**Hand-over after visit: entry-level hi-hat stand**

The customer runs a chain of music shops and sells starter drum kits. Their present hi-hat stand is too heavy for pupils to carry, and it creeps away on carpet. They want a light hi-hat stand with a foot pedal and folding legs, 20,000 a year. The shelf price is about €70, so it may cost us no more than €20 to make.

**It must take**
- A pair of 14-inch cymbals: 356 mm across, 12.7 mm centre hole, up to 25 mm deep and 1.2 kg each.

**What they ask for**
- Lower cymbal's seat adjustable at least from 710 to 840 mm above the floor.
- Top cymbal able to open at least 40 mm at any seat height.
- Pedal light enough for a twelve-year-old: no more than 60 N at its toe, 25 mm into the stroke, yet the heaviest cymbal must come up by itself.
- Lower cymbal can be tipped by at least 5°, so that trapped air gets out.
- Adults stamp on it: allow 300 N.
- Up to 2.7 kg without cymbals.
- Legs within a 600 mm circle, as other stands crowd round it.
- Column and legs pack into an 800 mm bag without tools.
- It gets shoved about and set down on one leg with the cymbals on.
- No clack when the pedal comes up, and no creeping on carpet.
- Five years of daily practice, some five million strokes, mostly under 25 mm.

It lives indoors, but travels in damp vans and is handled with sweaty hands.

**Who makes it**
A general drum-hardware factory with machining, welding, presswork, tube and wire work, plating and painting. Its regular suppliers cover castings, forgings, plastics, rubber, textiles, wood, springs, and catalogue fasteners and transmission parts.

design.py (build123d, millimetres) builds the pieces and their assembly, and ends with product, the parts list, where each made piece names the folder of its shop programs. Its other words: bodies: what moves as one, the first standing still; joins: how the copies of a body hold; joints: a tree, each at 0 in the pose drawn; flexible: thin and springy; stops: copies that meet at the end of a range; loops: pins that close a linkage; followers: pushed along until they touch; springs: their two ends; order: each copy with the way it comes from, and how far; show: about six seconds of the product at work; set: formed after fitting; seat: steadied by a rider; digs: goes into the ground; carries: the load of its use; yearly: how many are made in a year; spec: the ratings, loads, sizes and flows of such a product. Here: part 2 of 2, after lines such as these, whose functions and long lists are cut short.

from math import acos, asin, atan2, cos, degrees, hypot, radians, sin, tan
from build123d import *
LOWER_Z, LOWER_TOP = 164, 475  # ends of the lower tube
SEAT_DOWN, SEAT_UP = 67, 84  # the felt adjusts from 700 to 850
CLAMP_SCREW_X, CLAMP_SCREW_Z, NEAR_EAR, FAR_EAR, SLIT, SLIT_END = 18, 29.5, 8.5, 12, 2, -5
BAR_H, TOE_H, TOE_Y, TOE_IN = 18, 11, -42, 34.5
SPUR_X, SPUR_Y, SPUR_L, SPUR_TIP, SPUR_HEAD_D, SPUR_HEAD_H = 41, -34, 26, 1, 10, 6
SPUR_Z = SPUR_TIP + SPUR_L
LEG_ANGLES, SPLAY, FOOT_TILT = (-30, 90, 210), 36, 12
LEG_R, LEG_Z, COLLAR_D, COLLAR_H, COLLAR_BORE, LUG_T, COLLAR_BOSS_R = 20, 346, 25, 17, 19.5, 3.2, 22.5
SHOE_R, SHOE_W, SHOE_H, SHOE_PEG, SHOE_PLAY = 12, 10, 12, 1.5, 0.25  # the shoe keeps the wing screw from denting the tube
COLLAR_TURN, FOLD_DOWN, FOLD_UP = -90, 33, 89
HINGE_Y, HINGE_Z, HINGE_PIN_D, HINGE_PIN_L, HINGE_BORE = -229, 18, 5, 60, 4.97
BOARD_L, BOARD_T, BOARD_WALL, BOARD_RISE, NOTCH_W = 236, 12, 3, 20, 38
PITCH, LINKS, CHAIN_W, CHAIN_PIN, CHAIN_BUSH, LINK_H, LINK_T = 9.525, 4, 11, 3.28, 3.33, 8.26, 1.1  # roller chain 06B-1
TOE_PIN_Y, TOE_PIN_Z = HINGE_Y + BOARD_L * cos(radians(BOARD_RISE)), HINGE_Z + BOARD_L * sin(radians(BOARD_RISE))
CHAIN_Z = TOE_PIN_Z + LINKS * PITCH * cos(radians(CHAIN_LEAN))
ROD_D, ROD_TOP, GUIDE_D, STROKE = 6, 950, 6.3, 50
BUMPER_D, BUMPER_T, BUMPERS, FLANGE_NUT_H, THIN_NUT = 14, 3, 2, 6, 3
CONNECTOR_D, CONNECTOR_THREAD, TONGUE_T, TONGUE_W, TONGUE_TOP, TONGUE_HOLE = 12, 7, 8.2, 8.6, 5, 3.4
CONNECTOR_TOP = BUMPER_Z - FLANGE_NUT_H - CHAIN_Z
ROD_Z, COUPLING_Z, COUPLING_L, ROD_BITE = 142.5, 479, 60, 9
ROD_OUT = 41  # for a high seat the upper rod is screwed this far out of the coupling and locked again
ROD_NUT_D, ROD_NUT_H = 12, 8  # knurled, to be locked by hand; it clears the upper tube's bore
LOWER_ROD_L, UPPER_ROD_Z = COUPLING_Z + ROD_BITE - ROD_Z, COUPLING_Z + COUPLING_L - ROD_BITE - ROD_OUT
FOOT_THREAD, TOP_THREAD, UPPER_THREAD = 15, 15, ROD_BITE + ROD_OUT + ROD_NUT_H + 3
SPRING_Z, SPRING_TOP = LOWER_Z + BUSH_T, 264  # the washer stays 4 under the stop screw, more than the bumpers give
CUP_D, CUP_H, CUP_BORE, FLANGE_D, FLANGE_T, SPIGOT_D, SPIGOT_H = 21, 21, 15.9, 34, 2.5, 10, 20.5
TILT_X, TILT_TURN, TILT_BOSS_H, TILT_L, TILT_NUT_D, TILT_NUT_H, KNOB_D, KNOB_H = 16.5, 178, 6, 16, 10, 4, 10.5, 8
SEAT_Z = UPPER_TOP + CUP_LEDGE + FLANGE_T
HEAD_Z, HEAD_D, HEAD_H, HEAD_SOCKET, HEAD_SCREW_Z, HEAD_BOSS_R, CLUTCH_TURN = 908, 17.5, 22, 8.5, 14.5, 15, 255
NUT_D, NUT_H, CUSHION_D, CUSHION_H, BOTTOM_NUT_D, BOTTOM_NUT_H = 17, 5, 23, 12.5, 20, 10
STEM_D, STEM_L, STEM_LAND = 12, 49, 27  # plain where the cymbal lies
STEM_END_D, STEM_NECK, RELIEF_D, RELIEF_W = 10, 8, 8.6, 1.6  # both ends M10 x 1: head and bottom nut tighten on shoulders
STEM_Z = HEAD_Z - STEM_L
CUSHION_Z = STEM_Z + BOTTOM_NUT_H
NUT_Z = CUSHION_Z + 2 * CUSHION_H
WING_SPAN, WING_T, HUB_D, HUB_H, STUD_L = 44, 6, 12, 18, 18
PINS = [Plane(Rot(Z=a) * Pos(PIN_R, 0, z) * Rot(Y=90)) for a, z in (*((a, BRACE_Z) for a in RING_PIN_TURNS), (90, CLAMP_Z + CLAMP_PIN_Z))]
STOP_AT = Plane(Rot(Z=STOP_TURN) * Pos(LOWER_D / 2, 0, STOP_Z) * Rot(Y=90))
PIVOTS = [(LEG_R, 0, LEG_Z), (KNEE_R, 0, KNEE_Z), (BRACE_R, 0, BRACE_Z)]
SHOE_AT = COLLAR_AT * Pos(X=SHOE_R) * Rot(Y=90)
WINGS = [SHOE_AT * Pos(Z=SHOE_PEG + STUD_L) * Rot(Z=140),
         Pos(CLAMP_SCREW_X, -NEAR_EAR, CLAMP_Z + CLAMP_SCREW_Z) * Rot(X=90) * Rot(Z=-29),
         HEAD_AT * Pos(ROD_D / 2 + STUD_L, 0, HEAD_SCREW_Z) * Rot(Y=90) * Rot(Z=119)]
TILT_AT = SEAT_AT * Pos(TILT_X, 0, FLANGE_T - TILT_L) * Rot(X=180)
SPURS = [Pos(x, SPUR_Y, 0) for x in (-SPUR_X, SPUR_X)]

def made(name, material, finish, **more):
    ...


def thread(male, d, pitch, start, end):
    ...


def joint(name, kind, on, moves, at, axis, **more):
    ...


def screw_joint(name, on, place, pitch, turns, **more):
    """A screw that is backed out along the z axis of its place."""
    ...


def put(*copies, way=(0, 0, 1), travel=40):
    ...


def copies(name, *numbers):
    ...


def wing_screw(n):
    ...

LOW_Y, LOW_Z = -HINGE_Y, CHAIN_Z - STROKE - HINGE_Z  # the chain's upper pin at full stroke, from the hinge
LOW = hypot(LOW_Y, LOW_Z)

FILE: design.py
PEDAL_DOWN = BOARD_RISE - degrees(atan2(LOW_Z, LOW_Y) - acos((BOARD_L ** 2 + LOW ** 2 - (LINKS * PITCH) ** 2) / (2 * BOARD_L * LOW)))
SIDES = {n: Vector(0, 1).rotate(Axis.Z, a) for n, a in enumerate(LEG_ANGLES, 1)}  # along each leg's rivets
RIVETS = {n: [Vector(at).rotate(Axis.Z, a) for at in PIVOTS] for n, a in enumerate(LEG_ANGLES, 1)}

NUT_ROOM, TILT_NUT_TURNS = HEAD_Z - NUT_Z - 2 * NUT_H, (TILT_L - TILT_BOSS_H - TILT_NUT_H - 1) / 0.8
TILT_WAY = Vector(1, 0).rotate(Axis.Z, TILT_TURN)
X, Z, DOWN = (1, 0, 0), (0, 0, 1), (0, 0, -1)

product = {
    "name": "Hi-hat stand",
    "yearly": 20000,
    "pieces": {
        **made("Frame", "aluminium A380", "black paint", threads=[thread(False, 5, 0.8, [x, SPUR_Y, 0], [x, SPUR_Y, TOE_H]) for x in (-SPUR_X, SPUR_X)]),
        **made("Spur", "cold-heading steel C10C", "zinc steel", threads=[thread(True, 5, 0.8, [0, 0, -SPUR_L], [0, 0, -1])]),
        **made("Spur spring", "stainless steel 304", "stainless steel"),
        **made("Lower tube", "mild steel S235", "chrome"),
        **made("Upper tube", "mild steel S235", "chrome"),
        **made("Collar pin", "cold-heading steel C10C", "zinc steel"),
        **made("Brace collar", "PA6-GF30", "black plastic"),
        **made("Leg collar", "zinc", "chrome", threads=[thread(False, 6, 1, [SHOE_R + SHOE_PLAY, 0, 0], [COLLAR_BOSS_R, 0, 0])]),
        **made("Shoe", "zinc", "zinc"),
        **made("Left strip", "mild steel S235", "chrome"),
        **made("Right strip", "mild steel S235", "chrome"),
        **made("Brace", "mild steel S235", "chrome"),
        **made("Foot", "rubber", "black rubber"),
        **made("Height clamp", "zinc", "chrome", threads=[thread(False, 6, 1, [CLAMP_SCREW_X, 1, CLAMP_SCREW_Z], [CLAMP_SCREW_X, FAR_EAR, CLAMP_SCREW_Z])]),
        **made("Liner", "PA6", "white plastic", flexible=True),
        **made("Wing", "zinc", "chrome"),
        **made("Wing stud", "cold-heading steel C10C", "nickel", threads=[thread(True, 6, 1, [0, 0, -STUD_L], [0, 0, -1])]),
        **made("Seat cup", "PA6", "black plastic"),
        **made("Tilt screw", "cold-heading steel C10C", "zinc steel", threads=[thread(True, 5, 0.8, [0, 0, -TILT_L], [0, 0, -1])]),
        **made("Tilt knob", "PA6", "black plastic"),
        **made("Tilt nut", "cold-heading steel C10C", "nickel", threads=[thread(False, 5, 0.8, [0, 0, 0], [0, 0, TILT_NUT_H])]),
        **made("Seat washer", "steel DC01", "blackened steel"),
        **made("Seat felt", "felt", "black felt"),
        **made("Heel", "aluminium A380", "#b4b4b0 paint"),
        **made("Footboard", "aluminium A380", "#b4b4b0 paint"),
        **made("Radius rod", "spring steel", "zinc steel"),
        **made("Retaining plate", "steel DC01", "zinc steel"),
        **made("Connector", "cold-heading steel C10C", "zinc steel", threads=[thread(False, 6, 1, [0, 0, CONNECTOR_TOP - CONNECTOR_THREAD], [0, 0, CONNECTOR_TOP])]),
        **made("Bumper", "felt", "#b8a898 felt"),
        **made("Lower rod", "steel C45", "zinc steel", threads=[thread(True, 6, 1, [0, 0, 0], [0, 0, FOOT_THREAD]), thread(True, 6, 1, [0, 0, LOWER_ROD_L - TOP_THREAD], [0, 0, LOWER_ROD_L])]),
        **made("Upper rod", "steel C45", "chrome", threads=[thread(True, 6, 1, [0, 0, 0], [0, 0, UPPER_THREAD])]),
        **made("Rod nut", "cold-heading steel C10C", "nickel", threads=[thread(False, 6, 1, [0, 0, 0], [0, 0, ROD_NUT_H])]),
        **made("Spring bush", "acetal (POM)", "white plastic"),
        **made("Return spring", "spring steel", "blackened steel"),
        **made("Clutch head", "zinc", "chrome", threads=[thread(False, 6, 1, [GUIDE_D / 2, 0, HEAD_SCREW_Z], [HEAD_BOSS_R, 0, HEAD_SCREW_Z]), thread(False, STEM_END_D, 1, [0, 0, 0], [0, 0, HEAD_SOCKET])]),
        **made("Clutch stem", "free-cutting steel 11SMnPb30", "nickel", threads=[thread(True, d, 1, [0, 0, low], [0, 0, top]) for d, low, top in (
            (STEM_END_D, 0, BOTTOM_NUT_H - RELIEF_W), (STEM_D, STEM_LAND, STEM_L), (STEM_END_D, STEM_L + RELIEF_W, STEM_L + STEM_NECK))]),
        **made("Adjusting nut", "cold-heading steel C10C", "nickel", threads=[thread(False, STEM_D, 1, [0, 0, 0], [0, 0, NUT_H])]),
        **made("Bottom nut", "cold-heading steel C10C", "blackened steel", threads=[thread(False, STEM_END_D, 1, [0, 0, 0], [0, 0, BOTTOM_NUT_H])]),
        **made("Cushion", "rubber", "black rubber"),
        "Stop screw": {"bought": "TAPPING 2.9x4.5"},
        "Leg rivet": {"bought": "semi-tubular rivet 4 x 12, oval head, steel, grips 9.6", "material": "zinc steel", "finish": "zinc steel", "grams": 1.25, "set": True},
        "Rivet washer": {"bought": "ISO7089 M4"},
        "Tilt insert": {"bought": "INSERT M5x6"},
        "Hinge pin": {"bought": "ISO2338 5x60"},
        "Plate screw": {"bought": "ISO7045 M3x8"},  # fitted with thread locker
        "Lock nut": {"bought": "ISO4035 M6"},
        "Spring washer": {"bought": "ISO7089 M6"},
        "Toe pin": {"bought": "hardened dowel pin 3 m6 x 30, steel, ISO 8734", "material": "hardened steel", "finish": "steel", "grams": 1.7},
        "Cross pin": {"bought": "slotted spring pin ISO 8752 2 x 12, heavy duty", "material": "spring steel", "finish": "oiled spring steel", "grams": 0.2, "flexible": True},
        "Flange nut": {"bought": "flange nut M6, smooth, class 8, zinc plated, DIN 6923", "material": "steel, class 8", "finish": "zinc steel", "grams": 3.8, "threads": [thread(False, 6, 1, [0, 0, 0], [0, 0, FLANGE_NUT_H])]},
        "Chain": {"bought": "roller chain 06B-1, simplex, 3 pitches and a connecting link", "material": "steel", "finish": "blackened steel", "grams": 15},
        "Link plate": {"bought": "press-fit plate of a connecting link 06B-1", "material": "steel", "finish": "blackened steel", "grams": 1},
        "Coupling nut": {"bought": "hexagon coupling nut M6 x 60, tapped through", "material": "steel", "finish": "zinc steel", "grams": 30, "threads": [thread(False, 6, 1, [0, 0, 0], [0, 0, COUPLING_L])]},
    },
    "bodies": {
        "frame": ["Frame-1"],
        "board": ["Footboard-1", "Hinge pin-1", "Toe pin-1"],
        "chain": ["Chain-1", "Link plate-1"],
        "rod": ["Lower rod-1", "Coupling nut-1", "Lock nut-1", "Flange nut-1", "Connector-1", "Bumper-1", "Bumper-2", "Cross pin-1", "Spring washer-1", "Spring bush-2"],
        "upper rod": ["Upper rod-1"], "rod nut": ["Rod nut-1"],
        "clutch": ["Clutch head-1", "Clutch stem-1"],  # screwed together on the shoulder, with thread locker
        "upper cushion": ["Cushion-2"],
        "adjusting nut": ["Adjusting nut-1"], "jam nut": ["Adjusting nut-2"], "bottom nut": ["Bottom nut-1", "Cushion-1"], "tilt nut": ["Tilt nut-1"],
        "seat": ["Upper tube-1", "Seat cup-1", "Tilt insert-1"],
        "tilt screw": ["Tilt screw-1", "Tilt knob-1"],
        "felt": ["Seat washer-1", "Seat felt-1"],
        "collar": ["Leg collar-1", "Shoe-1", *copies("Leg rivet", 1, 2, 3)],
        **{name: [f"Wing-{n}", f"Wing stud-{n}"] for n, name in enumerate(("collar screw", "clamp screw", "clutch screw"), 1)},
        **{f"leg {n}": [f"Left strip-{n}", f"Right strip-{n}", f"Foot-{n}", f"Leg rivet-{n + 3}"] for n in SIDES},
        **{f"brace {n}": [f"Brace-{n}"] for n in SIDES},
        **{f"spur {n}": [f"Spur-{n}"] for n in (1, 2)},
    },

    "joins": [
        *[[pin, "Frame-1", "press"] for pin in copies("Collar pin", 1, 2)], ["Collar pin-3", "Height clamp-1", "press"],  # on their knurls
        *[[copy, "Lower tube-1", "glue"] for copy in ("Frame-1", "Height clamp-1")],  # retaining compound fills the play; floor and ledge carry the load, and the pins secure it
        ["Seat cup-1", "Upper tube-1", "press"], ["Cushion-1", "Bottom nut-1", "rests"],
        ["Tilt insert-1", "Seat cup-1", "press"],  # melted in
        ["Tilt knob-1", "Tilt screw-1", "overmould"], ["Seat felt-1", "Seat washer-1", "rests"],
        ["Hinge pin-1", "Footboard-1", "press"], ["Toe pin-1", "Footboard-1", "press"], ["Cross pin-1", "Lower rod-1", "press"],
        ["Link plate-1", "Chain-1", "press"],
        *[[f"Wing-{n}", f"Wing stud-{n}", "overmould"] for n in (1, 2, 3)],  # the zinc is cast round the knurled head
        *[[f"Foot-{n}", f"{side} strip-{n}", "press"] for n in SIDES for side in ("Left", "Right")],
    ],
    "joints": [  # loosened, the clutch and the upper tube also turn about the column
        joint("pedal", "hinge", "frame", "board", (0, HINGE_Y, HINGE_Z), (-1, 0, 0), range=[0, PEDAL_DOWN]),
        joint("rod", "slide", "frame", "rod", (0, 0, LOWER_Z), DOWN, range=[0, STROKE]),
        joint("chain", "hinge", "rod", "chain", (0, 0, CHAIN_Z), X),
        screw_joint("upper rod", "rod", Pos(Z=UPPER_ROD_Z), 1, (0, UPPER_THREAD), comes_out=True, holds_by=["Rod nut-1", "Coupling nut-1"]),
        screw_joint("rod nut", "upper rod", Pos(Z=COUPLING_Z + COUPLING_L), 1, (-ROD_OUT, 0), after={"upper rod": 360 * ROD_OUT}, holds_by=["Rod nut-1", "Coupling nut-1"]),
        screw_joint("clutch screw", "clutch", WINGS[2], 1, (0, 13), comes_out=True),
        joint("clutch", "slide", "upper rod", "clutch", (0, 0, HEAD_Z), Z, range=[SEAT_Z + SPIGOT_H - STEM_Z, ROD_TOP - STEM_Z], comes_out=True, after={"clutch screw": 360}, holds_by=["Wing stud-3", "Upper rod-1"]),
        screw_joint("jam nut", "clutch", Pos(Z=NUT_Z + NUT_H), 1, (0, NUT_ROOM), holds_by=copies("Adjusting nut", 1, 2)),
        screw_joint("adjusting nut", "clutch", Pos(Z=NUT_Z), 1, (0, NUT_ROOM), after={"jam nut": 360 * NUT_ROOM}, holds_by=copies("Adjusting nut", 1, 2)),
        joint("upper cushion", "slide", "clutch", "upper cushion", (0, 0, NUT_Z), Z, range=[0, NUT_ROOM], after={"jam nut": 360 * NUT_ROOM, "adjusting nut": 360 * NUT_ROOM}, holds_by="load"),  # the cymbal parts the cushions
        screw_joint("bottom nut", "clutch", Pos(Z=CUSHION_Z) * Rot(X=180), 1, (0, 11), comes_out=True, holds_by=["Clutch stem-1", "Bottom nut-1"]),
        screw_joint("clamp screw", "frame", WINGS[1], 1, (0, 13), comes_out=True),
        joint("height", "slide", "frame", "seat", (0, 0, LOWER_TOP), Z, range=[-SEAT_DOWN, SEAT_UP], comes_out=True, after={"clamp screw": 360, "clutch screw": 360, "clutch": 20}, holds_by=["Liner-1", "Upper tube-1"]),
        screw_joint("tilt screw", "seat", TILT_AT, 0.8, (-5, 14), comes_out=True, after={"tilt nut": 360 * TILT_NUT_TURNS}, holds_by=["Tilt nut-1", "Tilt insert-1"]),
        screw_joint("tilt nut", "tilt screw", TILT_AT, 0.8, (0, TILT_NUT_TURNS), holds_by=["Tilt nut-1", "Tilt insert-1"]),
        joint("tilt", "hinge", "seat", "felt", Vector(0, 0, SEAT_Z) - TILT_WAY * FLANGE_D / 2, TILT_WAY.cross(Vector(Z)), range=[0, 7], lifts_off=True),
        screw_joint("collar screw", "collar", WINGS[0], 1, (0, 13), comes_out=True),
        joint("fold", "slide", "frame", "collar", (0, 0, LEG_Z), Z, range=[-FOLD_DOWN, FOLD_UP], lifted=True, after={"collar screw": 360}, holds_by=["Shoe-1", "Lower tube-1"]),
        *[joint(f"leg {n}", "hinge", "collar", f"leg {n}", RIVETS[n][0], SIDES[n]) for n in SIDES],
        *[joint(f"brace {n}", "hinge", "frame", f"brace {n}", RIVETS[n][2], SIDES[n]) for n in SIDES],
        *[screw_joint(f"spur {n}", "frame", at, 0.8, (-6, 14), comes_out=True, holds_by=[f"Spur spring-{n}", f"Spur-{n}"]) for n, at in enumerate(SPURS, 1)],
    ],
    "loops": [{"between": ["chain", "board"], "at": [0, TOE_PIN_Y, TOE_PIN_Z], "axis": X},
              *[{"between": [f"brace {n}", f"leg {n}"], "at": RIVETS[n][1], "axis": SIDES[n]} for n in SIDES]],
    "followers": [{"joint": "tilt", "between": ["Seat washer-1", "Tilt screw-1"], "toward": -1}],
    "stops": [{"joint": "rod", "at": 0, "between": ["Bumper-2", "Frame-1"]}, {"joint": "rod", "at": STROKE, "between": ["Spring bush-2", "Spring bush-1"]},
              {"joint": "height", "at": -SEAT_DOWN, "between": ["Upper tube-1", "Stop screw-1"]}, {"joint": "bottom nut", "at": 0, "between": ["Bottom nut-1", "Clutch stem-1"]}],
    "springs": [{"copy": "Return spring-1", "from": ["frame", [0, 0, SPRING_Z]], "to": ["rod", [0, 0, SPRING_TOP]]},
                *[{"copy": f"Spur spring-{n}", "from": ["frame", [x, SPUR_Y, TOE_H]], "to": [f"spur {n}", [x, SPUR_Y, SPUR_Z]]} for n, x in ((1, -SPUR_X), (2, SPUR_X))]],
    "digs": copies("Spur", 1, 2),
    "order": [  # rivets go in plain and are then set, wings and knob are formed on their studs, and the radius rod's hooks are sprung in
        {"put": ["Frame-1"]}, put(*copies("Spur spring", 1, 2)), put(*copies("Spur", 1, 2)), put("Spring bush-1"),
        {"group": "tripod", "steps": [
            {"put": ["Leg collar-1"]}, {"put": ["Shoe-1"], "path": [list(SHOE_AT.z_axis.direction * -4), [0, 0, 30]]},
            *[step for n, side in SIDES.items() for step in (
                put(f"Left strip-{n}", way=side.cross(Vector(Z))), put(f"Right strip-{n}", way=side.cross(Vector(Z))), put(f"Leg rivet-{n}", way=side),
                put(f"Brace-{n}", way=(RIVETS[n][1] - RIVETS[n][2]).normalized(), travel=120), put(f"Leg rivet-{n + 3}", way=side),
                put(f"Foot-{n}", way=Vector(DOWN).rotate(Axis((0, 0, 0), side), -FOOT_TILT), travel=50))],
            put("Brace collar-1", way=DOWN), *[step for n, side in SIDES.items() for step in (put(f"Rivet washer-{n}", way=-side), put(f"Leg rivet-{n + 6}", way=side))]]},
        put("@tripod", travel=200), put("Lower tube-1", travel=200), *[put(f"Collar pin-{n}", way=PINS[n - 1].z_dir) for n in (1, 2)], *wing_screw(1),
        {"group": "lower rod", "steps": [
            {"put": ["Lower rod-1"]}, put("Cross pin-1", way=X), put("Lock nut-1"), put("Coupling nut-1"),
            *[put(copy, way=DOWN, travel=140) for copy in ("Spring washer-1", "Spring bush-2", "Return spring-1")]]},
        put("@lower rod", travel=350), put("Stop screw-1", way=STOP_AT.z_dir), *[put(copy, way=DOWN, travel=25) for copy in ("Bumper-2", "Bumper-1", "Flange nut-1")],
        {"group": "pull", "steps": [{"put": ["Connector-1"]}, put("Chain-1", way=(-1, 0, 0)), put("Link plate-1", way=X)]}, put("@pull", way=DOWN, travel=20),
        {"group": "clamp", "steps": [{"put": ["Height clamp-1"]}, put("Liner-1", way=DOWN, travel=50)]}, put("@clamp", travel=50), put("Collar pin-3", way=PINS[2].z_dir), *wing_screw(2),
        {"group": "pedal", "steps": [
            {"put": ["Heel-1"]}, put("Radius rod-1", way=DOWN), put("Retaining plate-1", way=DOWN), put(*copies("Plate screw", 1, 2, 3), way=DOWN),
            put("Footboard-1"), put("Hinge pin-1", way=X, travel=70)]},
        put("@pedal", way=(0, -1, 0), travel=80), put("Toe pin-1", way=X),
        {"group": "upper rod", "steps": [{"put": ["Upper rod-1"]}, put("Rod nut-1", way=DOWN, travel=60)]}, put("@upper rod", travel=60),
        {"group": "seat", "steps": [
            {"put": ["Seat cup-1"]}, put("Tilt insert-1"),
            {"group": "tilt screw", "steps": [{"put": ["Tilt screw-1"]}, put("Tilt knob-1", way=DOWN), put("Tilt nut-1")]}, put("@tilt screw", way=DOWN), put("Upper tube-1", way=DOWN)]},
        put("@seat", travel=650), put("Seat washer-1", travel=220), put("Seat felt-1", travel=220),
        {"group": "clutch", "steps": [
            {"put": ["Clutch stem-1"]}, *[put(copy) for copy in ("Adjusting nut-1", "Adjusting nut-2", "Clutch head-1")],
            *[put(copy, way=DOWN) for copy in ("Cushion-2", "Cushion-1", "Bottom nut-1")]]},
        put("@clutch", travel=110), *wing_screw(3),
    ],
    "show": [*[{"move": {"pedal": to}, "seconds": 0.5} for to in (PEDAL_DOWN, 0) * 3],
             {"move": {"clamp screw": 360}, "seconds": 0.5}, {"move": {"height": -50}, "seconds": 0.8}, {"move": {"height": 0}, "seconds": 0.8}, {"move": {"clamp screw": 0}, "seconds": 0.5},
             *[{"move": {"pedal": to}, "seconds": 0.4} for to in (PEDAL_DOWN, 0)]],
    "carries": [{"on": ["Seat felt-1"], "newtons": 12}, {"on": ["Bottom nut-1"], "newtons": 12}],  # the two cymbals
    "spec": {"grams": 2350, "size": [None, None, ROD_TOP], "work": [{"drive": "pedal", "by": "foot", "out": "rod", "travel": STROKE}],
             "loads": [{"joint": "pedal", "newtons": 300}, {"on": "Seat washer-1", "newtons": 300, "way": DOWN}]},  # the foot presses the cymbals shut on the seat
}
